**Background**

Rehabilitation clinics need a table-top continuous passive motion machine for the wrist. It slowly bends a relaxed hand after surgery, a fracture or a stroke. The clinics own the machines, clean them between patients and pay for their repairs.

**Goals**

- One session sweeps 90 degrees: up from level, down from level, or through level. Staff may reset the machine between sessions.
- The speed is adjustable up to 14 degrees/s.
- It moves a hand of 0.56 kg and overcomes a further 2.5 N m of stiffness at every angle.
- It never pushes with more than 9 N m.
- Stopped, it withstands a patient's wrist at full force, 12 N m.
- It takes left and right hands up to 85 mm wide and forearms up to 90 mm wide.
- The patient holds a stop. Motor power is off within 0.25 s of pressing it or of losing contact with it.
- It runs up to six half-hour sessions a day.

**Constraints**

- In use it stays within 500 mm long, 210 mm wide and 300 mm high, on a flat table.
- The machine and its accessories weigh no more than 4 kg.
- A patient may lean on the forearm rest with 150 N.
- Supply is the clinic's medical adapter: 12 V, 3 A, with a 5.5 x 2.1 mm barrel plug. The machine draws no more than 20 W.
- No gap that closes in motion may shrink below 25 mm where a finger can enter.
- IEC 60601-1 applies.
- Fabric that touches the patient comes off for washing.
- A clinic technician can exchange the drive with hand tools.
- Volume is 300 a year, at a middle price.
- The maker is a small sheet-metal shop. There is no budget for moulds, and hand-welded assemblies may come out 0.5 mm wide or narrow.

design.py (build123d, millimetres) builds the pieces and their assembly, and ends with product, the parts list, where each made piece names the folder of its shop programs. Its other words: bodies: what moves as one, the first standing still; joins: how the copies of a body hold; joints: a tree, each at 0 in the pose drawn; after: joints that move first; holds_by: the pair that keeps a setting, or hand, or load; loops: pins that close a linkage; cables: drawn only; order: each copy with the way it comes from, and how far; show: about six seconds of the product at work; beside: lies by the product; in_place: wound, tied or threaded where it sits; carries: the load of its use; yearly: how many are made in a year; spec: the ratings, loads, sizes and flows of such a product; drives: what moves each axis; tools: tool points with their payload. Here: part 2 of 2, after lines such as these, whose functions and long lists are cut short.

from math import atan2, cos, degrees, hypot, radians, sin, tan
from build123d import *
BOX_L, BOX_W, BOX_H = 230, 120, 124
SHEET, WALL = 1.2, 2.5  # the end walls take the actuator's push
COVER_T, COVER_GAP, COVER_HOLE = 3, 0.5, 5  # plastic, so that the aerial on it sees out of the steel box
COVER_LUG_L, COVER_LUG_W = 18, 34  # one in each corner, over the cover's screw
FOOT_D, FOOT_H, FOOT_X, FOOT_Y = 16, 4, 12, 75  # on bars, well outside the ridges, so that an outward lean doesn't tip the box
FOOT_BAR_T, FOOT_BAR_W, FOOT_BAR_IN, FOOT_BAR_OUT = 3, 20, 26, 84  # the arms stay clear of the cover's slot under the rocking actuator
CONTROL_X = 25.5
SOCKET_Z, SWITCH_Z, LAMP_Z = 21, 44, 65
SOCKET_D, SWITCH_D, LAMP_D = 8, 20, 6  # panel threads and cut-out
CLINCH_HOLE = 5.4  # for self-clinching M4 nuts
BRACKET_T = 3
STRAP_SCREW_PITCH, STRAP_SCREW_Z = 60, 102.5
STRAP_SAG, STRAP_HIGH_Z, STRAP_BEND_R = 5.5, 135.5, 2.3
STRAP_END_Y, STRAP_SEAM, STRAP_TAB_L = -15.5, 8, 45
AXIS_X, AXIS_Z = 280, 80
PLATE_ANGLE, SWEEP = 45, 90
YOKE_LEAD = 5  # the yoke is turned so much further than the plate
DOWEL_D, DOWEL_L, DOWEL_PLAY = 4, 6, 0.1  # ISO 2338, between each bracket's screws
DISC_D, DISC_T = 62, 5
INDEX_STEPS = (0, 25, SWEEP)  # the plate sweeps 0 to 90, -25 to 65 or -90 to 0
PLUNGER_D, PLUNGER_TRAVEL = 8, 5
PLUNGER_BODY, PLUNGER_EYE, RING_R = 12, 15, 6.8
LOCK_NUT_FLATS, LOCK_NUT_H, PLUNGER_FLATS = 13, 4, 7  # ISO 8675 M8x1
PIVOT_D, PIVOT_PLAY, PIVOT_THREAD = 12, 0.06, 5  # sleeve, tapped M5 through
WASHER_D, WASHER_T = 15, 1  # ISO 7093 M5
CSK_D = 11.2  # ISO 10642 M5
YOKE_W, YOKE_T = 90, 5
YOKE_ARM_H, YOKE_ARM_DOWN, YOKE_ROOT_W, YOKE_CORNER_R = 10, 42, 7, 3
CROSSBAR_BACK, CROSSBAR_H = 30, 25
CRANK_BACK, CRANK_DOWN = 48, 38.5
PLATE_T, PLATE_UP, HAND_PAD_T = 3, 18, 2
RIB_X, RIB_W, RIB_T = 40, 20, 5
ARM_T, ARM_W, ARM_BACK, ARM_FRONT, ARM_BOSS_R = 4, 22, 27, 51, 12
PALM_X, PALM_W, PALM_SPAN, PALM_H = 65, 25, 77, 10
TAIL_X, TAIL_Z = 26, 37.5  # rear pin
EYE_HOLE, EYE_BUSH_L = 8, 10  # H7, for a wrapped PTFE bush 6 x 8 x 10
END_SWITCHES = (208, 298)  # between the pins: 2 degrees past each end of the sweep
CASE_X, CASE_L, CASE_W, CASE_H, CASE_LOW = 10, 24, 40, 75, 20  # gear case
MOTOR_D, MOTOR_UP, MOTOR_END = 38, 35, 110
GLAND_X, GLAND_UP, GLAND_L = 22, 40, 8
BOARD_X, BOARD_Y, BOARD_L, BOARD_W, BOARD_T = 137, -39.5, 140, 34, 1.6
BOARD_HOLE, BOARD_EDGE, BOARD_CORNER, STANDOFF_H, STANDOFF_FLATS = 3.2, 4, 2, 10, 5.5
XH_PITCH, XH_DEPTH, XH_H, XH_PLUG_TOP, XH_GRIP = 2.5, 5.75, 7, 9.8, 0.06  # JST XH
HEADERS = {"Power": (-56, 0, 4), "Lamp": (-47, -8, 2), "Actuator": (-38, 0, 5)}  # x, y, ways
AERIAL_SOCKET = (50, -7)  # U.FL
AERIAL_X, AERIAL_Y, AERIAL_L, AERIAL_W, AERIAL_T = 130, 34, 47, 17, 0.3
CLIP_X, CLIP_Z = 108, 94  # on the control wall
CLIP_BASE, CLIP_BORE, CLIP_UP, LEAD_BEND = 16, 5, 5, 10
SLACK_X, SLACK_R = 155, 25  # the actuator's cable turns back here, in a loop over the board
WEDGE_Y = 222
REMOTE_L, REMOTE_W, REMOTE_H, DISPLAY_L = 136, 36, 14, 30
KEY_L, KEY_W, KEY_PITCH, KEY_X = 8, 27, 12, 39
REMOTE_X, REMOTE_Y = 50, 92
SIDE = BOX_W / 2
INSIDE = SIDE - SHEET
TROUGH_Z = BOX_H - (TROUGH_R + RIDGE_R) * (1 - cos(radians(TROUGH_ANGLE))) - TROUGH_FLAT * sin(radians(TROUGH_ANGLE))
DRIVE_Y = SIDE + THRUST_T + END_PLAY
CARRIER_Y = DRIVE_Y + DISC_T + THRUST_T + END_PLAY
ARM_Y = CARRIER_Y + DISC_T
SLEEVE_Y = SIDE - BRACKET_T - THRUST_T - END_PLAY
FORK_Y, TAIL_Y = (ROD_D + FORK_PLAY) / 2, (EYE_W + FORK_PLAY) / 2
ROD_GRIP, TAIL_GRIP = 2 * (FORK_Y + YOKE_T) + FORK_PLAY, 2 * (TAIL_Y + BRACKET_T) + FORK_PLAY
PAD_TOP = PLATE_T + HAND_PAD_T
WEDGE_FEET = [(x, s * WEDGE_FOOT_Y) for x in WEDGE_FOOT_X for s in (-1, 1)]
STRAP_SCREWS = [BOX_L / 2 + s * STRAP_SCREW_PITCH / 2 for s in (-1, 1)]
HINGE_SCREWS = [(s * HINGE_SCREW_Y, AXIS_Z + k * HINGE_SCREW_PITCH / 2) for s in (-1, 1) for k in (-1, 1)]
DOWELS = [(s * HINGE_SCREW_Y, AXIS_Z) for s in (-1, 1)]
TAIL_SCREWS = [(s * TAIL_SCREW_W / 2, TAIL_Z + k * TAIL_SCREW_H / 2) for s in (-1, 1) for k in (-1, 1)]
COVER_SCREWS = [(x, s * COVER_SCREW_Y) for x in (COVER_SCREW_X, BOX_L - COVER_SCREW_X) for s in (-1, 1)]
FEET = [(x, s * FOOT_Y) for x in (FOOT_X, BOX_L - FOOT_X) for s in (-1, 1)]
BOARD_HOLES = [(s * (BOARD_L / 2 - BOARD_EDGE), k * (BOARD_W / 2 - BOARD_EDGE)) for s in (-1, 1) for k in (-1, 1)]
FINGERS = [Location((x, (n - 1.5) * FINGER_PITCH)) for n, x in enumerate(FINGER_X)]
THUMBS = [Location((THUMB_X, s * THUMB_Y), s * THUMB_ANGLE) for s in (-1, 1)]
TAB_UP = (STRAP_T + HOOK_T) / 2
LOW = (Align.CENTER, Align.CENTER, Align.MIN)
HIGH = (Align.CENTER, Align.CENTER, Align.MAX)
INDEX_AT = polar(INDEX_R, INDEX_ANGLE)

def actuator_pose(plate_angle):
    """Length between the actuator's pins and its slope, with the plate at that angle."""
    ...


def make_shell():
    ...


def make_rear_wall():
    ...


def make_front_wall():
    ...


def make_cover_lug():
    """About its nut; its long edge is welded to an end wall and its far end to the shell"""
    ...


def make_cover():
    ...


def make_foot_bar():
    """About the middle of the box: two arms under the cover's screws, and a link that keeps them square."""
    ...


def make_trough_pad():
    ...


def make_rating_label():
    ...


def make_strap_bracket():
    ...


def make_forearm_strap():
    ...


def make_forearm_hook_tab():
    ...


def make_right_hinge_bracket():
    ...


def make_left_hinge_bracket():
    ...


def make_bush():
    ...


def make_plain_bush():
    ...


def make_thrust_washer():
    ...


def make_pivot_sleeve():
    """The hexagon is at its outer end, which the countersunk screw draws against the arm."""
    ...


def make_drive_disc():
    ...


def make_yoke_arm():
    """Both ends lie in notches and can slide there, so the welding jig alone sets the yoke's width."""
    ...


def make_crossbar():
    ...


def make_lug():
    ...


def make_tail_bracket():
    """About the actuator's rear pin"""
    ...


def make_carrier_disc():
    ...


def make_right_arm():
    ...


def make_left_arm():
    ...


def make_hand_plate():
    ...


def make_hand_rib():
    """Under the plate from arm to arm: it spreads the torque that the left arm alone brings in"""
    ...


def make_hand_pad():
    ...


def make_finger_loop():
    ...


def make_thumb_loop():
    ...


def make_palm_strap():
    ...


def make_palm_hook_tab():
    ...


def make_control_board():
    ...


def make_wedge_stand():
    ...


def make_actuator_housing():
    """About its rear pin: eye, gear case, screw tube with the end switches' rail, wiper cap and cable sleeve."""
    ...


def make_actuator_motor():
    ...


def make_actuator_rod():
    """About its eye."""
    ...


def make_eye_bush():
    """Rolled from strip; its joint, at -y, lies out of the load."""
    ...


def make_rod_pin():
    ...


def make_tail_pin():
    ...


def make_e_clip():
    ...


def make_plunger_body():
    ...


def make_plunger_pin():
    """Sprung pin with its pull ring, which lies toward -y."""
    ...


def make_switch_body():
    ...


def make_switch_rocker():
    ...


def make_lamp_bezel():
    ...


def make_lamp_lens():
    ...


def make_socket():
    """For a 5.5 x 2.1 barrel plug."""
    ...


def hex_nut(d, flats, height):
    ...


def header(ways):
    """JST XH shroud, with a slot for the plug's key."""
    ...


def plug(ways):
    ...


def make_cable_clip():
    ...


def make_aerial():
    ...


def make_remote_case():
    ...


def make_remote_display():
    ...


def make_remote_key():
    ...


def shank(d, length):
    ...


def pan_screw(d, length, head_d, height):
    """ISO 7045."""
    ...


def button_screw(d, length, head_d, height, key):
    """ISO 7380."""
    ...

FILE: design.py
def make_pivot_screw():
    """ISO 10642 M5x10."""
    with BuildPart() as screw:
        Cone(PIVOT_THREAD / 2, CSK_D / 2, (CSK_D - PIVOT_THREAD) / 2, align=HIGH)
        add(shank(PIVOT_THREAD, 10))
        with BuildSketch():
            RegularPolygon(3 / 2, 6, major_radius=False)
        extrude(amount=-2, mode=Mode.SUBTRACT)
    return screw.part


def ring(bore, outside, height):
    with BuildPart() as part:
        Cylinder(outside / 2, height, align=LOW)
        Hole(bore / 2)
    return part.part


def make_clinch_nut():
    with BuildPart() as nut:
        Cylinder(7.9 / 2, 2, align=LOW)
        Cylinder(CLINCH_HOLE / 2, 0.9, align=HIGH)
        Hole(4 / 2)
    return nut.part


def make_standoff():
    with BuildPart() as standoff:
        Cylinder(0.59 * STANDOFF_FLATS, STANDOFF_H, align=LOW)
        chamfer(standoff.edges().filter_by(GeomType.CIRCLE), 0.08 * STANDOFF_FLATS)
        with BuildSketch():
            RegularPolygon(STANDOFF_FLATS / 2, 6, major_radius=False, rotation=30)
        extrude(amount=STANDOFF_H, mode=Mode.INTERSECT)
        Hole(3 / 2)  # M3
    return standoff.part


def make_dowel():
    with BuildPart() as dowel:
        Cylinder(DOWEL_D / 2, DOWEL_L, align=LOW)
        chamfer(dowel.edges().filter_by(GeomType.CIRCLE), DOWEL_D / 10)
    return dowel.part


def make_foot():
    with BuildPart() as foot:
        Cone(0.42 * FOOT_D, FOOT_D / 2, FOOT_H, align=HIGH)
    return foot.part


# ---------------------------------------------------------------- places

BOX = Pos(0, 0, FOOT_H + FOOT_BAR_T)
WRIST = BOX * Pos(AXIS_X, 0, AXIS_Z)
YOKE = WRIST * Rot(0, -PLATE_ANGLE - YOKE_LEAD, 0)
HAND = WRIST * Rot(0, -PLATE_ANGLE, 0)
PLATE = HAND * Pos(0, 0, PLATE_UP)
CRANK = YOKE * Pos(-CRANK_BACK, 0, -CRANK_DOWN)
PIN_TO_PIN, SLOPE = actuator_pose(PLATE_ANGLE)
TAIL = BOX * Pos(TAIL_X, 0, TAIL_Z)
ACTUATOR = TAIL * Rot(0, -SLOPE, 0)
BOARD = BOX * Pos(BOARD_X, BOARD_Y, COVER_T + STANDOFF_H)
AERIAL = BOX * Pos(AERIAL_X, AERIAL_Y, COVER_T)
WEDGE = Pos(0, WEDGE_Y, FOOT_H)
REMOTE = Pos(REMOTE_X, REMOTE_Y, 0)
SIDES = (-1, 1)  # right, left
UPRIGHT, OVER, FORWARD, BACKWARD = Rot(90, 0, 0), Rot(180, 0, 0), Rot(0, 90, 0), Rot(0, -90, 0)


def facing(side, y, x=0, z=0):
    """On that side, y from the middle, with its own z pointing outward; inward for a negative y on the other side."""
    return Pos(x, side * y, z) * Rot(-90 * side, 0, 0)


def standing(side, y, thickness):
    """A flat piece, upright, from y outward."""
    return Pos(0, y + thickness if side > 0 else -y, 0) * UPRIGHT


def control(z):
    return BOX * facing(-1, SIDE, CONTROL_X, z)


def on_board(name):
    return BOARD * Pos(*HEADERS[name][:2], BOARD_T)


SWITCH = control(SWITCH_Z) * Rot(0, 0, 90)
PLUNGER = HAND * facing(1, ARM_Y, *INDEX_AT) * Rot(0, 0, 180 - PLATE_ANGLE)

if __name__ == "__main__":
    clinch_nut, foot, e_clip, dowel, eye_bush = make_clinch_nut(), make_foot(), make_e_clip(), make_dowel(), make_eye_bush()
    cover_lug, strap_bracket, tail_bracket, bush = make_cover_lug(), make_strap_bracket(), make_tail_bracket(), make_bush()
    drive_disc, carrier_disc, yoke_arm, lug = make_drive_disc(), make_carrier_disc(), make_yoke_arm(), make_lug()
    sleeve, pivot_screw, finger_loop, thumb_loop = make_pivot_sleeve(), make_pivot_screw(), make_finger_loop(), make_thumb_loop()
    m4_screw, board_screw = pan_screw(4, 8, 8, 3.1), pan_screw(3, 6, 5.6, 2.4)
    tail_screw, inner_screw = button_screw(3, 6, 5.7, 1.65, 2), button_screw(PIVOT_THREAD, 8, 9.5, 2.75, 3)
    washer, standoff = ring(5.3, WASHER_D, WASHER_T), make_standoff()
    remote_key = make_remote_key()
    foot_bar, cover_screw = make_foot_bar(), pan_screw(4, 12, 8, 3.1)
    assembly = Compound(children=[
        BOX * make_shell(),  # Shell-1
        BOX * Rot(0, 0, -90) * UPRIGHT * make_rear_wall(),  # Rear wall-1
        BOX * Pos(BOX_L, 0, 0) * Rot(0, 0, 90) * UPRIGHT * make_front_wall(),  # Front wall-1
        *[BOX * Pos(x, y, COVER_T) * Rot(0, 0, 0 if y > 0 else 180) * cover_lug for x, y in COVER_SCREWS],  # Cover lug
        *[BOX * Pos(BOX_L + BRACKET_T, y, z) * BACKWARD * dowel for y, z in DOWELS],  # Dowel
        *[BOX * facing(-s, -INSIDE, x, STRAP_SCREW_Z) * clinch_nut for s in SIDES for x in STRAP_SCREWS],  # Clinch nut
        *[BOX * Pos(BOX_L - WALL, y, z) * BACKWARD * clinch_nut for y, z in HINGE_SCREWS],  # Clinch nut
        *[BOX * Pos(x, y, COVER_T + WALL) * clinch_nut for x, y in COVER_SCREWS],  # Clinch nut
        BOX * make_cover(),  # Cover-1
        *[BOX * facing(s, SIDE + BRACKET_T, x, STRAP_SCREW_Z) * m4_screw for s in SIDES for x in STRAP_SCREWS],  # Screw
        *[BOX * Pos(BOX_L + BRACKET_T, y, z) * FORWARD * m4_screw for y, z in HINGE_SCREWS],  # Screw
        *[BOX * Pos(BOX_L / 2, 0, -FOOT_BAR_T) * Rot(0, 0, turn) * foot_bar for turn in (180, 0)],  # Foot bar
        *[BOX * Pos(x, y, -FOOT_BAR_T) * OVER * cover_screw for x, y in COVER_SCREWS],  # Cover screw
        *[BOX * Pos(x, y, -FOOT_BAR_T) * foot for x, y in FEET],  # Foot
        BOX * Pos(BOX_L / 2, 0, TROUGH_Z) * make_trough_pad(),  # Trough pad-1
        BOX * Pos(0, 0, TAIL_Z) * BACKWARD * Rot(0, 0, 90) * make_rating_label(),  # Rating label-1
        *[BOX * Pos(BOX_L / 2, 0, STRAP_SCREW_Z) * standing(s, SIDE, BRACKET_T) * strap_bracket for s in SIDES],  # Strap bracket
        BOX * Pos(BOX_L / 2, 0, 0) * make_forearm_strap(),  # Forearm strap-1
        BOX * Pos(BOX_L / 2, STRAP_END_Y, STRAP_HIGH_Z + TAB_UP) * Rot(0, 0, 180) * make_forearm_hook_tab(),  # Forearm hook tab-1
        SWITCH * make_switch_body(),  # Switch body-1
        SWITCH * make_switch_rocker(),  # Switch rocker-1
        control(LAMP_Z) * make_lamp_bezel(),  # Lamp-1
        control(LAMP_Z) * make_lamp_lens(),  # Lamp lens-1
        control(LAMP_Z) * Pos(0, 0, -SHEET - 2) * hex_nut(LAMP_D, 8, 2),  # Lamp nut-1
        control(SOCKET_Z) * make_socket(),  # DC socket-1
        control(SOCKET_Z) * Pos(0, 0, -SHEET - 2) * hex_nut(SOCKET_D, 10, 2),  # Socket nut-1
        BOX * facing(1, -INSIDE, CLIP_X, CLIP_Z) * make_cable_clip(),  # Cable clip-1
        AERIAL * make_aerial(),  # Aerial-1
        *[BOARD * Pos(x, y, -STANDOFF_H) * standoff for x, y in BOARD_HOLES],  # Standoff
        BOARD * make_control_board(),  # Control board-1
        *[BOARD * Pos(x, y, BOARD_T) * board_screw for x, y in BOARD_HOLES],  # Board screw
        *[BOARD * Pos(x, y, -STANDOFF_H - COVER_T) * OVER * board_screw for x, y in BOARD_HOLES],  # Board screw
        on_board("Power") * header(HEADERS["Power"][2]),  # Power header-1
        on_board("Lamp") * header(HEADERS["Lamp"][2]),  # Lamp header-1
        on_board("Actuator") * header(HEADERS["Actuator"][2]),  # Actuator header-1
        on_board("Power") * plug(HEADERS["Power"][2]),  # Power plug-1
        on_board("Lamp") * plug(HEADERS["Lamp"][2]),  # Lamp plug-1
        on_board("Actuator") * plug(HEADERS["Actuator"][2]),  # Actuator plug-1
        *[TAIL * turn * tail_bracket for turn in (OVER, Location())],  # Tail bracket
        *[BOX * Pos(0, y, z) * BACKWARD * tail_screw for y, z in TAIL_SCREWS],  # Tail screw
        TAIL * facing(1, TAIL_Y + BRACKET_T) * make_tail_pin(),  # Tail pin-1
        TAIL * facing(-1, TAIL_GRIP - TAIL_Y - BRACKET_T) * e_clip,  # E-clip-1
        ACTUATOR * make_actuator_housing(),  # Actuator housing-1
        ACTUATOR * Pos(CASE_X + CASE_L, 0, MOTOR_UP) * FORWARD * make_actuator_motor(),  # Actuator motor-1
        ACTUATOR * Pos(PIN_TO_PIN, 0, 0) * make_actuator_rod(),  # Actuator rod-1
        *[place * standing(1, -EYE_BUSH_L / 2, EYE_BUSH_L) * eye_bush for place in (ACTUATOR, CRANK)],  # Eye bush
        WRIST * Pos(0, BRACKET_T / 2 - SIDE, 0) * make_right_hinge_bracket(),  # Right hinge bracket-1
        WRIST * Pos(0, SIDE - BRACKET_T / 2, 0) * make_left_hinge_bracket(),  # Left hinge bracket-1
        *[WRIST * facing(-s, -SIDE) * bush for s in SIDES],  # Bush
        YOKE * facing(-1, -DRIVE_Y - DISC_T) * bush,  # Bush-3
        YOKE * facing(1, -DRIVE_Y - DISC_T) * make_plain_bush(),  # Plain bush-1
        *[YOKE * standing(s, DRIVE_Y, DISC_T) * drive_disc for s in SIDES],  # Drive disc
        YOKE * Pos(0, 0, YOKE_ARM_H - YOKE_ARM_DOWN) * OVER * yoke_arm,  # Yoke arm-1
        YOKE * Pos(0, 0, -YOKE_ARM_DOWN) * yoke_arm,  # Yoke arm-2
        YOKE * Pos(-CROSSBAR_BACK, 0, -CRANK_DOWN) * BACKWARD * Rot(0, 0, -90) * make_crossbar(),  # Crossbar-1
        *[CRANK * standing(s, FORK_Y, YOKE_T) * lug for s in SIDES],  # Lug
        CRANK * facing(1, FORK_Y + YOKE_T) * make_rod_pin(),  # Rod pin-1
        CRANK * facing(-1, ROD_GRIP - FORK_Y - YOKE_T) * e_clip,  # E-clip-2
        PLATE * make_hand_plate(),  # Hand plate-1
        PLATE * Pos(RIB_X, 0, -RIB_T) * make_hand_rib(),  # Hand rib-1
        HAND * standing(-1, ARM_Y, ARM_T) * make_right_arm(),  # Right arm-1
        HAND * standing(1, ARM_Y, ARM_T) * make_left_arm(),  # Left arm-1
        *[HAND * standing(s, CARRIER_Y, DISC_T) * carrier_disc for s in SIDES],  # Carrier disc
        *[HAND * facing(s, SLEEVE_Y) * sleeve for s in SIDES],  # Pivot sleeve
        HAND * facing(1, SLEEVE_Y) * make_thrust_washer(),  # Thrust washer-1
        *[HAND * facing(s, ARM_Y + ARM_T) * pivot_screw for s in SIDES],  # Pivot screw
        *[HAND * facing(s, SLEEVE_Y - WASHER_T) * washer for s in SIDES],  # Pivot washer
        *[HAND * facing(-s, WASHER_T - SLEEVE_Y) * inner_screw for s in SIDES],  # Inner pivot screw
        PLUNGER * make_plunger_body(),  # Index plunger body-1
        PLUNGER * make_plunger_pin(),  # Index plunger pin-1
        PLUNGER * hex_nut(PLUNGER_D, LOCK_NUT_FLATS, LOCK_NUT_H),  # Lock nut-1
        PLATE * Pos(0, 0, PLATE_T) * make_hand_pad(),  # Hand pad-1
        *[PLATE * place * finger_loop for place in FINGERS],  # Finger loop
        *[PLATE * place * thumb_loop for place in THUMBS],  # Thumb loop
        PLATE * Pos(PALM_X, 0, 0) * make_palm_strap(),  # Palm strap-1
        PLATE * Pos(PALM_X, 0, 0) * make_palm_hook_tab(),  # Palm hook tab-1
        WEDGE * make_wedge_stand(),  # Wedge stand-1
        *[WEDGE * Pos(x, y, 0) * foot for x, y in WEDGE_FEET],  # Foot
        REMOTE * make_remote_case(),  # Remote case-1
        REMOTE * Pos(0, 0, REMOTE_H - 1) * make_remote_display(),  # Remote display-1
        *[REMOTE * Pos(KEY_X + n * KEY_PITCH, 0, REMOTE_H) * remote_key for n in range(4)],  # Remote key
    ])


def copies(name, first, last=None):
    return [f"{name}-{n}" for n in (range(first, last + 1) if last else range(1, first + 1))]


def spot(place, x=0, y=0, z=0):
    return [round(v, 3) for v in (place * Pos(x, y, z)).position]


def made(folder, material, finish, **more):
    return {"folder": folder, "material": material, "finish": finish, **more}


def thread(male, d, pitch, start, end, at=(0, 0)):
    return [{"male": male, "d": d, "pitch": pitch, "from": [*at, start], "to": [*at, end]}]


def pin_of(name, way):
    """Where a wire enters the plug."""
    return ["frame", spot(on_board(name), 0, (way - (HEADERS[name][2] + 1) / 2) * XH_PITCH, XH_PLUG_TOP), DOWN]


def lead(d, colour, start, name, way, over, far):
    """A wire from a terminal on the control wall to its plug, in a loop that lets the cover come 80 down."""
    end, corner = pin_of(name, way), CONTROL_X + LEAD_BEND
    bend = [corner, start[1] + corner - start[0], start[2]]
    top = spot(BOX, (corner + 2 * far) / 3, end[1][1], over)
    back = [far, end[1][1], (2 * top[2] + end[1][2]) / 3]
    return {"d": d, "finish": colour + " plastic", "through": [["frame", start, LEFT], ["frame", bend, AHEAD], ["frame", top, AHEAD], ["frame", back, DOWN], end]}


def pivot_steps(n, side, inward, outward, thrust):
    """One hinge: the sleeve gets its head in a hexagon socket, goes in from inside as a headed pin, and is screwed from outside."""
    return [
        {"group": f"{side} hinge", "steps": [{"put": [f"{side} hinge bracket-1"]}, {"put": [f"Bush-{n}"], "from": outward, "travel": 10}]},
        {"put": [f"@{side} hinge"], "from": BEHIND, "travel": 70},
        {"group": f"{side} pivot", "steps": [
            {"put": [f"Pivot sleeve-{n}"]},
            *[{"put": [part], "from": inward, "travel": 12} for part in (*thrust, f"Pivot washer-{n}", f"Inner pivot screw-{n}")]]},
        {"put": [f"@{side} pivot"], "from": inward, "travel": 20},
        {"put": [f"Pivot screw-{n}"], "from": outward, "travel": 15}]


UP, DOWN, AHEAD, BEHIND, LEFT, RIGHT = [0, 0, 1], [0, 0, -1], [1, 0, 0], [-1, 0, 0], [0, 1, 0], [0, -1, 0]
WHITE, BLUE, BLACK = "#f2f3f5 paint", "#0a84e0 foam", "#15151a fabric"
STEEL, ALUMINIUM = "steel DC01", "aluminium 5052-H32"
PLATE_STEEL, COVER_PLASTIC = "mild steel S235", "ABS V0"
YOKE_STEEL = "structural steel S355"  # the left arm sees 195 MPa at a wrist's full force
ACTUATOR_UNIT = ("electric linear actuator 12 V 20 W, 10:1, self-locking Tr10x2 spindle, 300 N at 1.7 A, 0.2 A idle, 16 mm/s, holds 600 N, stroke 100, "
                 "eyes 8 H7, with potentiometer, end switches set to %d and %d" % END_SWITCHES)
SWITCH_UNIT = "round rocker switch, hole 20, 10 A 12 V"
LAMP_UNIT = "panel indicator lamp 6 mm, LED, 12 V DC, green"
SOCKET_UNIT = "DC barrel socket, panel 5.5 x 2.1, M8, 12 V 3 A"
PLUNGER_UNIT = "index plunger M8x1 with pull ring, pin 5, travel 5"
REMOTE_UNIT = "hand-held radio remote control 433 MHz with display and stop key, sending a run signal 20 times a second"
PLATE_UPWARD = [round(v, 4) for v in (-sin(radians(PLATE_ANGLE)), 0, cos(radians(PLATE_ANGLE)))]
PLATE_AHEAD = [PLATE_UPWARD[2], 0, -PLATE_UPWARD[0]]
YOKE_AHEAD = [round(v, 4) for v in (cos(radians(PLATE_ANGLE + YOKE_LEAD)), 0, sin(radians(PLATE_ANGLE + YOKE_LEAD)))]
YOKE_BEHIND = [-v for v in YOKE_AHEAD]
ROD_AHEAD = [round(v, 5) for v in (cos(radians(SLOPE)), 0, sin(radians(SLOPE)))]
LEVEL, RAISED, MIDDLE_LEVEL = -PLATE_ANGLE, SWEEP - PLATE_ANGLE, INDEX_STEPS[1] - PLATE_ANGLE
REMOTE_PARTS = ["Remote case-1", "Remote display-1", *copies("Remote key", 4)]
LOOPS = [*copies("Finger loop", 4), *copies("Thumb loop", 2)]

product = {
    "name": "Wrist continuous passive motion machine",
    "yearly": 300,
    "pieces": {
        "Shell": made("shell", STEEL, WHITE),
        "Rear wall": made("rear_wall", STEEL, WHITE),
        "Front wall": made("front_wall", STEEL, WHITE),
        "Cover lug": made("cover_lug", STEEL, WHITE),
        "Cover": made("cover", COVER_PLASTIC, "white plastic"),
        "Strap bracket": made("strap_bracket", PLATE_STEEL, WHITE),
        "Right hinge bracket": made("right_hinge_bracket", PLATE_STEEL, WHITE),
        "Left hinge bracket": made("left_hinge_bracket", PLATE_STEEL, WHITE),
        "Tail bracket": made("tail_bracket", PLATE_STEEL, "zinc steel"),
        "Drive disc": made("drive_disc", YOKE_STEEL, WHITE),
        "Yoke arm": made("yoke_arm", YOKE_STEEL, WHITE),
        "Crossbar": made("crossbar", YOKE_STEEL, WHITE),
        "Lug": made("lug", YOKE_STEEL, WHITE),
        "Hand plate": made("hand_plate", ALUMINIUM, WHITE),
        "Hand rib": made("hand_rib", ALUMINIUM, WHITE),
        "Right arm": made("right_arm", ALUMINIUM, WHITE),
        "Left arm": made("left_arm", ALUMINIUM, WHITE),
        "Carrier disc": made("carrier_disc", ALUMINIUM, WHITE, threads=thread(False, PLUNGER_D, 1, 0, DISC_T, INDEX_AT)),
        "Wedge stand": made("wedge_stand", ALUMINIUM, WHITE),
        "Foot bar": made("foot_bar", ALUMINIUM, WHITE),
        "Pivot sleeve": made("pivot_sleeve", "stainless steel 303", "stainless steel"),
        "Bush": made("bush", "acetal (POM)", "white plastic"),
        "Plain bush": made("plain_bush", "acetal (POM)", "white plastic"),
        "Thrust washer": made("thrust_washer", "acetal (POM)", "black plastic"),
        "Trough pad": made("trough_pad", "foam", BLUE),
        "Hand pad": made("hand_pad", "foam", BLUE),
        "Forearm strap": made("forearm_strap", "fabric", BLACK),
        "Forearm hook tab": made("forearm_hook_tab", "fabric", "#3a3a42 fabric"),
        "Palm strap": made("palm_strap", "fabric", BLACK),
        "Palm hook tab": made("palm_hook_tab", "fabric", "#202026 fabric"),
        "Finger loop": made("finger_loop", "fabric", "#2c2a2e fabric"),
        "Thumb loop": made("thumb_loop", "fabric", "#2c2a2e fabric"),
        "Rating label": made("rating_label", "PET", "#a9abb3 plastic"),
        "Control board": made("control_board", "FR4", "green plastic"),
        "Actuator housing": {"bought": ACTUATOR_UNIT, "material": "aluminium and zinc", "finish": "aluminium", "grams": 410},
        "Actuator motor": {"bought": ACTUATOR_UNIT, "material": "steel", "finish": "zinc steel", "grams": 280},
        "Actuator rod": {"bought": ACTUATOR_UNIT, "material": "aluminium", "finish": "aluminium", "grams": 110},
        "Index plunger body": {"bought": PLUNGER_UNIT, "material": "stainless steel", "finish": "stainless steel", "grams": 5, "threads": thread(True, PLUNGER_D, 1, PLUNGER_BODY / 2, -DISC_T)},
        "Lock nut": {"bought": "thin nut ISO8675 M8x1, stainless", "material": "stainless steel", "finish": "stainless steel", "grams": 3, "threads": thread(False, PLUNGER_D, 1, 0, LOCK_NUT_H)},
        "Index plunger pin": {"bought": PLUNGER_UNIT, "material": "stainless steel", "finish": "stainless steel", "grams": 4},
        "Switch body": {"bought": SWITCH_UNIT, "material": "pa6", "finish": "black plastic", "grams": 4.6},
        "Switch rocker": {"bought": SWITCH_UNIT, "material": "pc", "finish": "#0c7a3c plastic", "grams": 1.6},
        "Lamp": {"bought": LAMP_UNIT, "material": "brass, nickel-plated", "finish": "nickel", "grams": 2.5, "threads": thread(True, LAMP_D, 0.75, 0, -12)},
        "Lamp lens": {"bought": LAMP_UNIT, "material": "pc", "finish": "#1c8a48 plastic", "grams": 0.1},
        "Lamp nut": {"bought": "thin panel nut M6x0.75, hexagon 8, 2 thick, brass", "material": "brass", "finish": "nickel", "grams": 0.5, "threads": thread(False, LAMP_D, 0.75, 0, 2)},
        "DC socket": {"bought": SOCKET_UNIT, "material": "brass, nickel-plated", "finish": "nickel", "grams": 4, "threads": thread(True, SOCKET_D, 0.75, 0, -11)},
        "Socket nut": {"bought": "thin panel nut M8x0.75, hexagon 10, 2 thick, brass", "material": "brass", "finish": "nickel", "grams": 0.6, "threads": thread(False, SOCKET_D, 0.75, 0, 2)},
        **{f"{name} header": {"bought": f"JST XH board header, {ways} ways, 3 A", "material": "pa6", "finish": "white plastic", "grams": 0.5} for name, (_, _, ways) in HEADERS.items()},
        **{f"{name} plug": {"bought": f"JST XH crimp plug, {ways} ways, 3 A", "material": "pa6", "finish": "white plastic", "grams": 0.4} for name, (_, _, ways) in HEADERS.items()},
        "Cable clip": {"bought": "self-adhesive nylon cable clip, 5 mm", "material": "pa6", "finish": "white plastic", "grams": 0.6},
        "Aerial": {"bought": "self-adhesive flexible antenna 433 MHz, 47 x 17, with coaxial lead and U.FL plug", "material": "copper on polyimide", "finish": "black plastic", "grams": 1},
        "Remote case": {"bought": REMOTE_UNIT, "material": "abs", "finish": "white plastic", "grams": 55},
        "Remote display": {"bought": REMOTE_UNIT, "material": "pc", "finish": "black plastic", "grams": 2},
        "Remote key": {"bought": REMOTE_UNIT, "material": "abs", "finish": "#dcdcd8 plastic", "grams": 0.3},
        "Rod pin": {"bought": "grooved clevis pin 6 x 33 for a DIN 6799 clip, stainless, ground", "material": "stainless steel", "finish": "stainless steel", "grams": 8.3},
        "Tail pin": {"bought": "grooved clevis pin 6 x 29 for a DIN 6799 clip, stainless, ground", "material": "stainless steel", "finish": "stainless steel", "grams": 7.4},
        "Eye bush": {"bought": "wrapped composite bush 6 x 8 x 10", "material": "mild steel strip with sintered bronze and PTFE lining", "finish": "tin-plated steel", "grams": 1.65},
        "Dowel": {"bought": f"ISO2338 {DOWEL_D}x{DOWEL_L}"},
        "E-clip": {"bought": "DIN6799 5"},
        "Screw": {"bought": "ISO7045 M4x8", "finish": "stainless steel"},
        "Cover screw": {"bought": "ISO7045 M4x12", "finish": "stainless steel"},
        "Board screw": {"bought": "ISO7045 M3x6"},
        "Tail screw": {"bought": "ISO7380 M3x6", "finish": "blackened steel"},
        "Pivot screw": {"bought": "ISO10642 M5x10", "finish": "stainless steel"},
        "Inner pivot screw": {"bought": "ISO7380 M5x8", "finish": "stainless steel"},
        "Pivot washer": {"bought": "large washer ISO7093 M5, 15 x 1, stainless", "material": "stainless steel", "finish": "stainless steel", "grams": 1.2},
        "Clinch nut": {"bought": "CLINCH M4"},
        "Standoff": {"bought": f"hexagon standoff M3 x {STANDOFF_H}, female-female, 5.5 across flats, brass", "material": "brass", "finish": "brass", "grams": 1.76,
                     "threads": thread(False, 3, 0.5, 0, STANDOFF_H / 2) + thread(False, 3, 0.5, STANDOFF_H, STANDOFF_H / 2)},
        "Foot": {"bought": f"FOOT {FOOT_D}x{FOOT_H}"},
    },
    "bodies": {
        "frame": ["Shell-1"],
        "yoke": [*copies("Drive disc", 2), *copies("Yoke arm", 2), "Crossbar-1", *copies("Lug", 2), "Bush-3", "Plain bush-1", "Rod pin-1", "E-clip-2"],
        "hand": ["Hand plate-1", "Hand rib-1", "Right arm-1", "Left arm-1", *copies("Carrier disc", 2), *copies("Pivot sleeve", 2), "Thrust washer-1",
                 *copies("Pivot screw", 2), *copies("Pivot washer", 2), *copies("Inner pivot screw", 2), "Index plunger body-1", "Lock nut-1",
                 "Hand pad-1", *LOOPS, "Palm strap-1", "Palm hook tab-1"],
        "index pin": ["Index plunger pin-1"],
        "actuator": ["Actuator housing-1", "Actuator motor-1", "Eye bush-1"],
        "rod": ["Actuator rod-1", "Eye bush-2"],
        "rocker": ["Switch rocker-1"],
    },
    "joins": [
        # TIG welds, dressed before coating
        ["Rear wall-1", "Shell-1", "weld"], ["Front wall-1", "Shell-1", "weld"],
        *[[f"Cover lug-{n}", other, "weld"] for n in (1, 2, 3, 4) for other in ("Rear wall-1" if n < 3 else "Front wall-1", "Shell-1")],
        *[[f"Lug-{n}", "Crossbar-1", "weld"] for n in (1, 2)],
        *[[f"Yoke arm-{n}", "Crossbar-1", "weld"] for n in (1, 2)],
        *[[f"Yoke arm-{n}", f"Drive disc-{n}", "weld"] for n in (1, 2)],
        # Two plug welds, and a fillet along the arm's upper edge; the front plug sees 29 MPa at a wrist's full force, 11 at the rated torque
        ["Right arm-1", "Carrier disc-1", "weld"], ["Left arm-1", "Carrier disc-2", "weld"],
        ["Right arm-1", "Hand plate-1", "weld"], ["Left arm-1", "Hand plate-1", "weld"],
        *[["Hand rib-1", other, "weld"] for other in ("Hand plate-1", "Right arm-1", "Left arm-1")],
        *[[f"{screw}-{n}", f"Pivot sleeve-{n}", "glue"] for screw in ("Pivot screw", "Inner pivot screw") for n in (1, 2)],  # medium threadlocker
        *[[nut, "Shell-1", "press"] for nut in copies("Clinch nut", 4)],
        *[[pressed, "Front wall-1", "press"] for pressed in copies("Clinch nut", 5, 8) + copies("Dowel", 2)],
        *[[f"Clinch nut-{n + 8}", f"Cover lug-{n}", "press"] for n in (1, 2, 3, 4)],
        ["Bush-1", "Right hinge bracket-1", "press"], ["Bush-2", "Left hinge bracket-1", "press"],
        ["Plain bush-1", "Drive disc-1", "press"], ["Bush-3", "Drive disc-2", "press"],
        ["Eye bush-1", "Actuator housing-1", "press"], ["Eye bush-2", "Actuator rod-1", "press"],
        ["Lamp lens-1", "Lamp-1", "press"],  # potted in by the lamp's maker
        ["Switch body-1", "Shell-1", "snap"], ["E-clip-1", "Tail pin-1", "snap"], ["E-clip-2", "Rod pin-1", "snap"],
        *[[f"{name} header-1", "Control board-1", "solder"] for name in HEADERS],
        *[[f"{name} plug-1", f"{name} header-1", "press"] for name in HEADERS],  # held by its friction ribs
        ["Aerial-1", "Cover-1", "glue"],
        *[[f"Foot-{n}", f"Foot bar-{2 - n % 2}", "glue"] for n in (1, 2, 3, 4)],
        *[[stuck, "Wedge stand-1", "glue"] for stuck in copies("Foot", 5, 8)],
        *[[stuck, "Shell-1", "glue"] for stuck in ["Trough pad-1", "Cable clip-1"]],
        ["Rating label-1", "Rear wall-1", "glue"], ["Hand pad-1", "Hand plate-1", "glue"],
        # Each tab also hooks onto the tape under it, and the loops are sewn to themselves
        ["Forearm hook tab-1", "Forearm strap-1", "sew"], ["Palm hook tab-1", "Palm strap-1", "sew"],
    ],

    "joints": [
        {"name": "wrist", "type": "hinge", "on": "frame", "moves": "yoke", "at": spot(WRIST), "axis": RIGHT, "range": [LEVEL, RAISED]},
        # Set with the hand out and the pin unloaded: the plate is jogged up by the hole's step, and lowered to level with the pin pulled.
        # In the middle hole the stroke ends at -25, with the tip 35 above the table. The last hole is for the wedge, where it clears by 38.
        {"name": "index", "type": "hinge", "on": "yoke", "moves": "hand", "at": spot(WRIST), "axis": RIGHT, "range": [-INDEX_STEPS[-1], 0],
         "after": {"wrist": RAISED, "index pin": PLUNGER_TRAVEL}, "holds_by": ["Index plunger pin-1", "Drive disc-2"]},
        {"name": "index pin", "type": "slide", "on": "hand", "moves": "index pin", "at": spot(PLUNGER), "axis": LEFT, "range": [0, PLUNGER_TRAVEL]},
        # The crank sets its 4.3 degrees, so it has no range of its own
        {"name": "rock", "type": "hinge", "on": "frame", "moves": "actuator", "at": spot(TAIL), "axis": RIGHT},
        # The controller's range; the end switches allow 1.5 more at each end
        {"name": "stroke", "type": "slide", "on": "actuator", "moves": "rod", "at": spot(CRANK), "axis": ROD_AHEAD,
         "range": [round(actuator_pose(angle)[0] - PIN_TO_PIN, 2) for angle in (0, SWEEP)], "holds_by": ["Actuator housing-1", "Actuator rod-1"]},
        {"name": "power", "type": "hinge", "on": "frame", "moves": "rocker", "at": spot(SWITCH), "axis": DOWN, "range": [0, 20]},
    ],
    "loops": [{"between": ["rod", "yoke"], "at": spot(CRANK), "axis": LEFT}],
    # The actuator gives 200 N for each ampere above its idle 0.2 A. The bridge is trimmed on a force gauge to 110 N (0.75 A),
    # on a lever of 42.5 at the ends of the sweep (rated) and 61.5 in the middle (peak); at its stop the trimmer allows 130 N.
    # There is no brake: the screw's lead angle of 4 degrees locks it.
    "drives": [{"joint": "wrist", "by": ["Actuator housing-1", "Actuator rod-1"], "rated": 4.6, "peak": 6.7, "speed": 14}],
    "tools": [{"on": "Hand plate-1", "at": spot(PLATE, 100, 0, PAD_TOP), "payload_kg": 0.56}],
    "carries": [{"on": ["Trough pad-1"], "newtons": 150}],  # a patient who leans on it
    "beside": ["Wedge stand-1", *copies("Foot", 5, 8), *REMOTE_PARTS],
    # Supply: 12 V 3 A from an outside medical adapter > DC socket > power plug > 1 A fuse > rocker switch > board. The rocker cuts both rails.
    # 12 V rail: DRV8870 bridge (3.6 A peak, set to 0.75 A) > stop relay (2 A) > actuator plug > motor, through its two end switches;
    # the relay's coil, 12 mA; the lamp, 10 mA.
    # Stop: a timer holds the relay in only while the remote's run signal keeps coming. Its stop key, a flat battery, a lost link or
    # a hung controller drops it within 0.2 s; that opens both motor leads and brakes the motor through a resistor. Restarted, it runs back to level first.
    # A second current sensor in the motor leads, set on the force gauge to 130 N, drops the relay too and keeps it open until a restart:
    # a shorted bridge can't go on pushing.
    # Without power the two straps are the release: their hook tabs peel with either hand, whatever the load.
    # Reverse on load: at 0.65 A in the shunt (90 N: 3.8 to 5.5 N m, under the bridge's limit), a stalled potentiometer, or a box that
    # tilts by 1 degree because the plate has met the table, the relay stays in and the bridge backs off by 15 degrees, which unloads the wrist.
    # Angle: a session starts and ends with the plate level, and counts from there. The potentiometer then reads 209.5, 232.2 or 296.5 between
    # the pins, which names the hole. A sweep that this hole lacks is refused, and so is the last hole unless the box is on its wedge.
    # 3.3 V rail, 50 mA, from the board's regulator: controller, radio with its aerial's lead, timer, tilt sensor, and the actuator's
    # potentiometer in the same five-core cable.
    "cables": [
        lead(1.6, "red", spot(control(SOCKET_Z), 0, 2, -16), "Power", 3, 56, 96),
        lead(1.6, "black", spot(control(SOCKET_Z), 0, -2, -16), "Power", 4, 53, 96),
        lead(1.6, "red", spot(SWITCH, 0, 2.75, -22), "Power", 2, 66, 102),
        lead(1.6, "orange", spot(SWITCH, 0, -2.75, -22), "Power", 1, 66, 102),
        lead(1.2, "green", spot(control(LAMP_Z), -1.3, 0, -16), "Lamp", 2, 78, 116),
        lead(1.2, "black", spot(control(LAMP_Z), 1.3, 0, -16), "Lamp", 1, 78, 116),
        {"d": 4, "finish": "black rubber", "through": [
            ["actuator", spot(ACTUATOR, GLAND_X, -CASE_W / 2 - GLAND_L, GLAND_UP), RIGHT],
            ["frame", spot(BOX, CLIP_X, CLIP_UP - INSIDE, CLIP_Z), AHEAD],
            # 190 from clip to plug: the cover comes 80 down, or swings over beside the box
            ["frame", spot(BOX, SLACK_X, BOARD_Y - LEAD_BEND, CLIP_Z), AHEAD],
            ["frame", spot(BOX, SLACK_X + SLACK_R, BOARD_Y - LEAD_BEND / 2, CLIP_Z - SLACK_R), DOWN],
            ["frame", spot(BOX, SLACK_X, BOARD_Y, CLIP_Z - 2 * SLACK_R), BEHIND],
            ["frame", spot(BOX, CLIP_X + LEAD_BEND, BOARD_Y, CLIP_Z - 2 * SLACK_R), BEHIND],
            pin_of("Actuator", 3)]},
        {"d": 1.1, "finish": "grey plastic", "through": [  # the aerial's lead, along the cover under the actuator
            ["frame", spot(BOARD, *AERIAL_SOCKET, BOARD_T + 1.3), UP],
            ["frame", spot(BOARD, 36, 8, 10), BEHIND],
            ["frame", spot(BOX, AERIAL_X + AERIAL_L / 2, -12, COVER_T + 1.2), LEFT],
            ["frame", spot(AERIAL, AERIAL_L / 3, 0, AERIAL_T + 0.6), LEFT]]},
    ],
    # Box, yoke and hand plate are coated once welded, before anything is screwed or stuck on.
    # The wrist is built aside. Two dowels place it on the box, and the right bracket is slid against its disc before it is screwed tight.
    # The force limit is trimmed while the cover lies open beside the upturned box, on its leads; shut, the box keeps the trimmer from the patient.
    # The leads are joined to their terminals before the cover goes on
    "order": [
        {"put": ["Shell-1"]},
        {"put": copies("Clinch nut", 2), "from": LEFT, "travel": 10},
        {"put": copies("Clinch nut", 3, 4), "from": RIGHT, "travel": 10},
        {"put": ["Rear wall-1"], "from": BEHIND, "travel": 30},
        {"group": "front", "steps": [{"put": ["Front wall-1"]}, {"put": copies("Clinch nut", 5, 8), "from": BEHIND, "travel": 10}]},
        {"put": ["@front"], "from": AHEAD, "travel": 30},
        *[step for n in (1, 2, 3, 4) for step in (
            {"group": f"lug {n}", "steps": [{"put": [f"Cover lug-{n}"]}, {"put": [f"Clinch nut-{n + 8}"], "from": UP, "travel": 10}]},
            {"put": [f"@lug {n}"], "from": DOWN, "travel": 20})],
        {"put": copies("Dowel", 2), "from": AHEAD, "travel": 10},
        {"put": ["DC socket-1"], "from": RIGHT, "travel": 25},
        {"put": ["Socket nut-1"], "path": [[0, 45, 0], [0, 0, -40]]},
        {"put": ["Lamp-1", "Lamp lens-1"], "from": RIGHT, "travel": 25},
        {"put": ["Lamp nut-1"], "from": LEFT, "travel": 20},
        {"put": ["Switch body-1", "Switch rocker-1"], "from": RIGHT, "travel": 30},
        {"put": ["Cable clip-1"], "path": [[0, 15, 0], [0, 0, -80]]},
        {"put": ["Strap bracket-1"], "from": RIGHT, "travel": 15},
        {"put": copies("Screw", 2), "from": RIGHT, "travel": 15},
        {"put": ["Strap bracket-2"], "from": LEFT, "travel": 15},
        {"put": copies("Screw", 3, 4), "from": LEFT, "travel": 15},
        {"group": "drive", "steps": [
            {"put": ["Actuator housing-1", "Actuator motor-1", "Actuator rod-1"]},
            {"put": copies("Eye bush", 2), "from": LEFT, "travel": 20},
            {"put": ["Tail bracket-1"], "from": RIGHT, "travel": 20},
            {"put": ["Tail bracket-2"], "from": LEFT, "travel": 20},
            {"put": ["Tail pin-1"], "from": LEFT, "travel": 35},
            {"put": ["E-clip-1"], "from": BEHIND, "travel": 10}]},
        {"put": ["@drive"], "path": [[COVER_LUG_L + WALL, 0, 0], [0, 0, -110]]},
        {"put": copies("Tail screw", 4), "from": BEHIND, "travel": 15},
        {"group": "wrist", "steps": [
            {"group": "yoke", "steps": [
                {"put": ["Crossbar-1"]},
                {"put": copies("Lug", 2), "from": YOKE_BEHIND, "travel": 15},
                {"put": copies("Yoke arm", 2), "from": YOKE_AHEAD, "travel": 15},
                {"put": ["Drive disc-1"], "from": RIGHT, "travel": 15},
                {"put": ["Drive disc-2"], "from": LEFT, "travel": 15},
                {"put": ["Plain bush-1"], "from": RIGHT, "travel": 10},
                {"put": ["Bush-3"], "from": LEFT, "travel": 10}]},
            {"put": ["@yoke"]},
            {"group": "hand", "steps": [
                {"put": ["Hand rib-1"]},
                {"put": ["Hand plate-1"], "from": PLATE_UPWARD, "travel": 15},
                {"group": "right cheek", "steps": [{"put": ["Right arm-1"]}, {"put": ["Carrier disc-1"], "from": LEFT, "travel": 10}]},
                {"put": ["@right cheek"], "from": RIGHT, "travel": 20},
                {"group": "left cheek", "steps": [{"put": ["Left arm-1"]}, {"put": ["Carrier disc-2"], "from": RIGHT, "travel": 10}]},
                {"put": ["@left cheek"], "from": LEFT, "travel": 20},
                {"put": ["Hand pad-1"], "from": PLATE_UPWARD, "travel": 20}]},
            {"put": ["@hand"], "from": PLATE_AHEAD, "travel": 80},
            *pivot_steps(2, "Left", RIGHT, LEFT, ["Thrust washer-1"]),
            *pivot_steps(1, "Right", LEFT, RIGHT, []),
            {"group": "plunger", "steps": [{"put": ["Index plunger body-1", "Index plunger pin-1"]}, {"put": ["Lock nut-1"], "from": RIGHT, "travel": 20}]},
            {"put": ["@plunger"], "from": LEFT, "travel": 20}]},
        {"put": ["@wrist"], "from": AHEAD, "travel": 80},
        {"put": copies("Screw", 7, 8), "from": AHEAD, "travel": 15},
        {"put": copies("Screw", 5, 6), "from": AHEAD, "travel": 15},
        {"put": ["Rod pin-1"], "from": LEFT, "travel": 35},
        {"put": ["E-clip-2"], "from": YOKE_BEHIND, "travel": 10},
        {"group": "floor", "steps": [
            {"put": ["Cover-1"]},
            {"put": ["Aerial-1", *copies("Standoff", 4)], "from": UP, "travel": 12},
            {"put": copies("Board screw", 5, 8), "from": DOWN, "travel": 12},
            {"group": "board", "steps": [{"put": ["Control board-1"]}, {"put": [f"{name} header-1" for name in HEADERS], "from": UP, "travel": 10}]},
            {"put": ["@board"], "from": UP, "travel": 20},
            {"put": copies("Board screw", 4), "from": UP, "travel": 12},
            {"put": [f"{name} plug-1" for name in HEADERS], "from": UP, "travel": 12}]},
        {"put": ["@floor"], "from": DOWN, "travel": 40},
        {"put": copies("Foot bar", 2), "from": DOWN, "travel": 15},
        {"put": copies("Cover screw", 4), "from": DOWN, "travel": 15},
        {"put": copies("Foot", 4), "from": DOWN, "travel": 10},
        {"put": ["Trough pad-1"], "from": UP, "travel": 40},
        {"put": LOOPS, "in_place": "threaded"},
        *[step for name, way in (("Palm", PLATE_AHEAD), ("Forearm", UP)) for step in (
            {"group": f"{name} belt", "steps": [{"put": [f"{name} strap-1"]}, {"put": [f"{name} hook tab-1"], "from": way, "travel": 30}]},
            {"put": [f"@{name} belt"], "in_place": "threaded"})],
        {"put": ["Rating label-1"], "from": BEHIND, "travel": 10},
        {"group": "wedge", "steps": [{"put": ["Wedge stand-1"]}, {"put": copies("Foot", 5, 8), "from": DOWN, "travel": 10}]},
        {"put": ["@wedge"], "from": UP, "travel": 30},
        {"put": REMOTE_PARTS, "from": UP, "travel": 30},
    ],
    "show": [
        {"move": {"power": 20}, "seconds": 0.3},
        {"move": {"wrist": RAISED}, "seconds": 0.7},
        {"move": {"wrist": LEVEL}, "seconds": 1.3},
        {"move": {"wrist": MIDDLE_LEVEL}, "seconds": 0.5},
        {"move": {"index pin": PLUNGER_TRAVEL}, "seconds": 0.2},
        {"move": {"index": -INDEX_STEPS[1]}, "seconds": 0.5},
        {"move": {"index pin": 0}, "seconds": 0.2},
        {"move": {"wrist": LEVEL}, "seconds": 0.6},
        {"move": {"wrist": RAISED}, "seconds": 1.3},
        {"move": {"wrist": MIDDLE_LEVEL}, "seconds": 0.9},
    ],
    # Load: a man's wrist at full force, against the stopped drive.
    "spec": {"grams": 3930, "volts": 12, "watts": 20, "loads": [{"joint": "wrist", "newton_metres": 12}]},
}
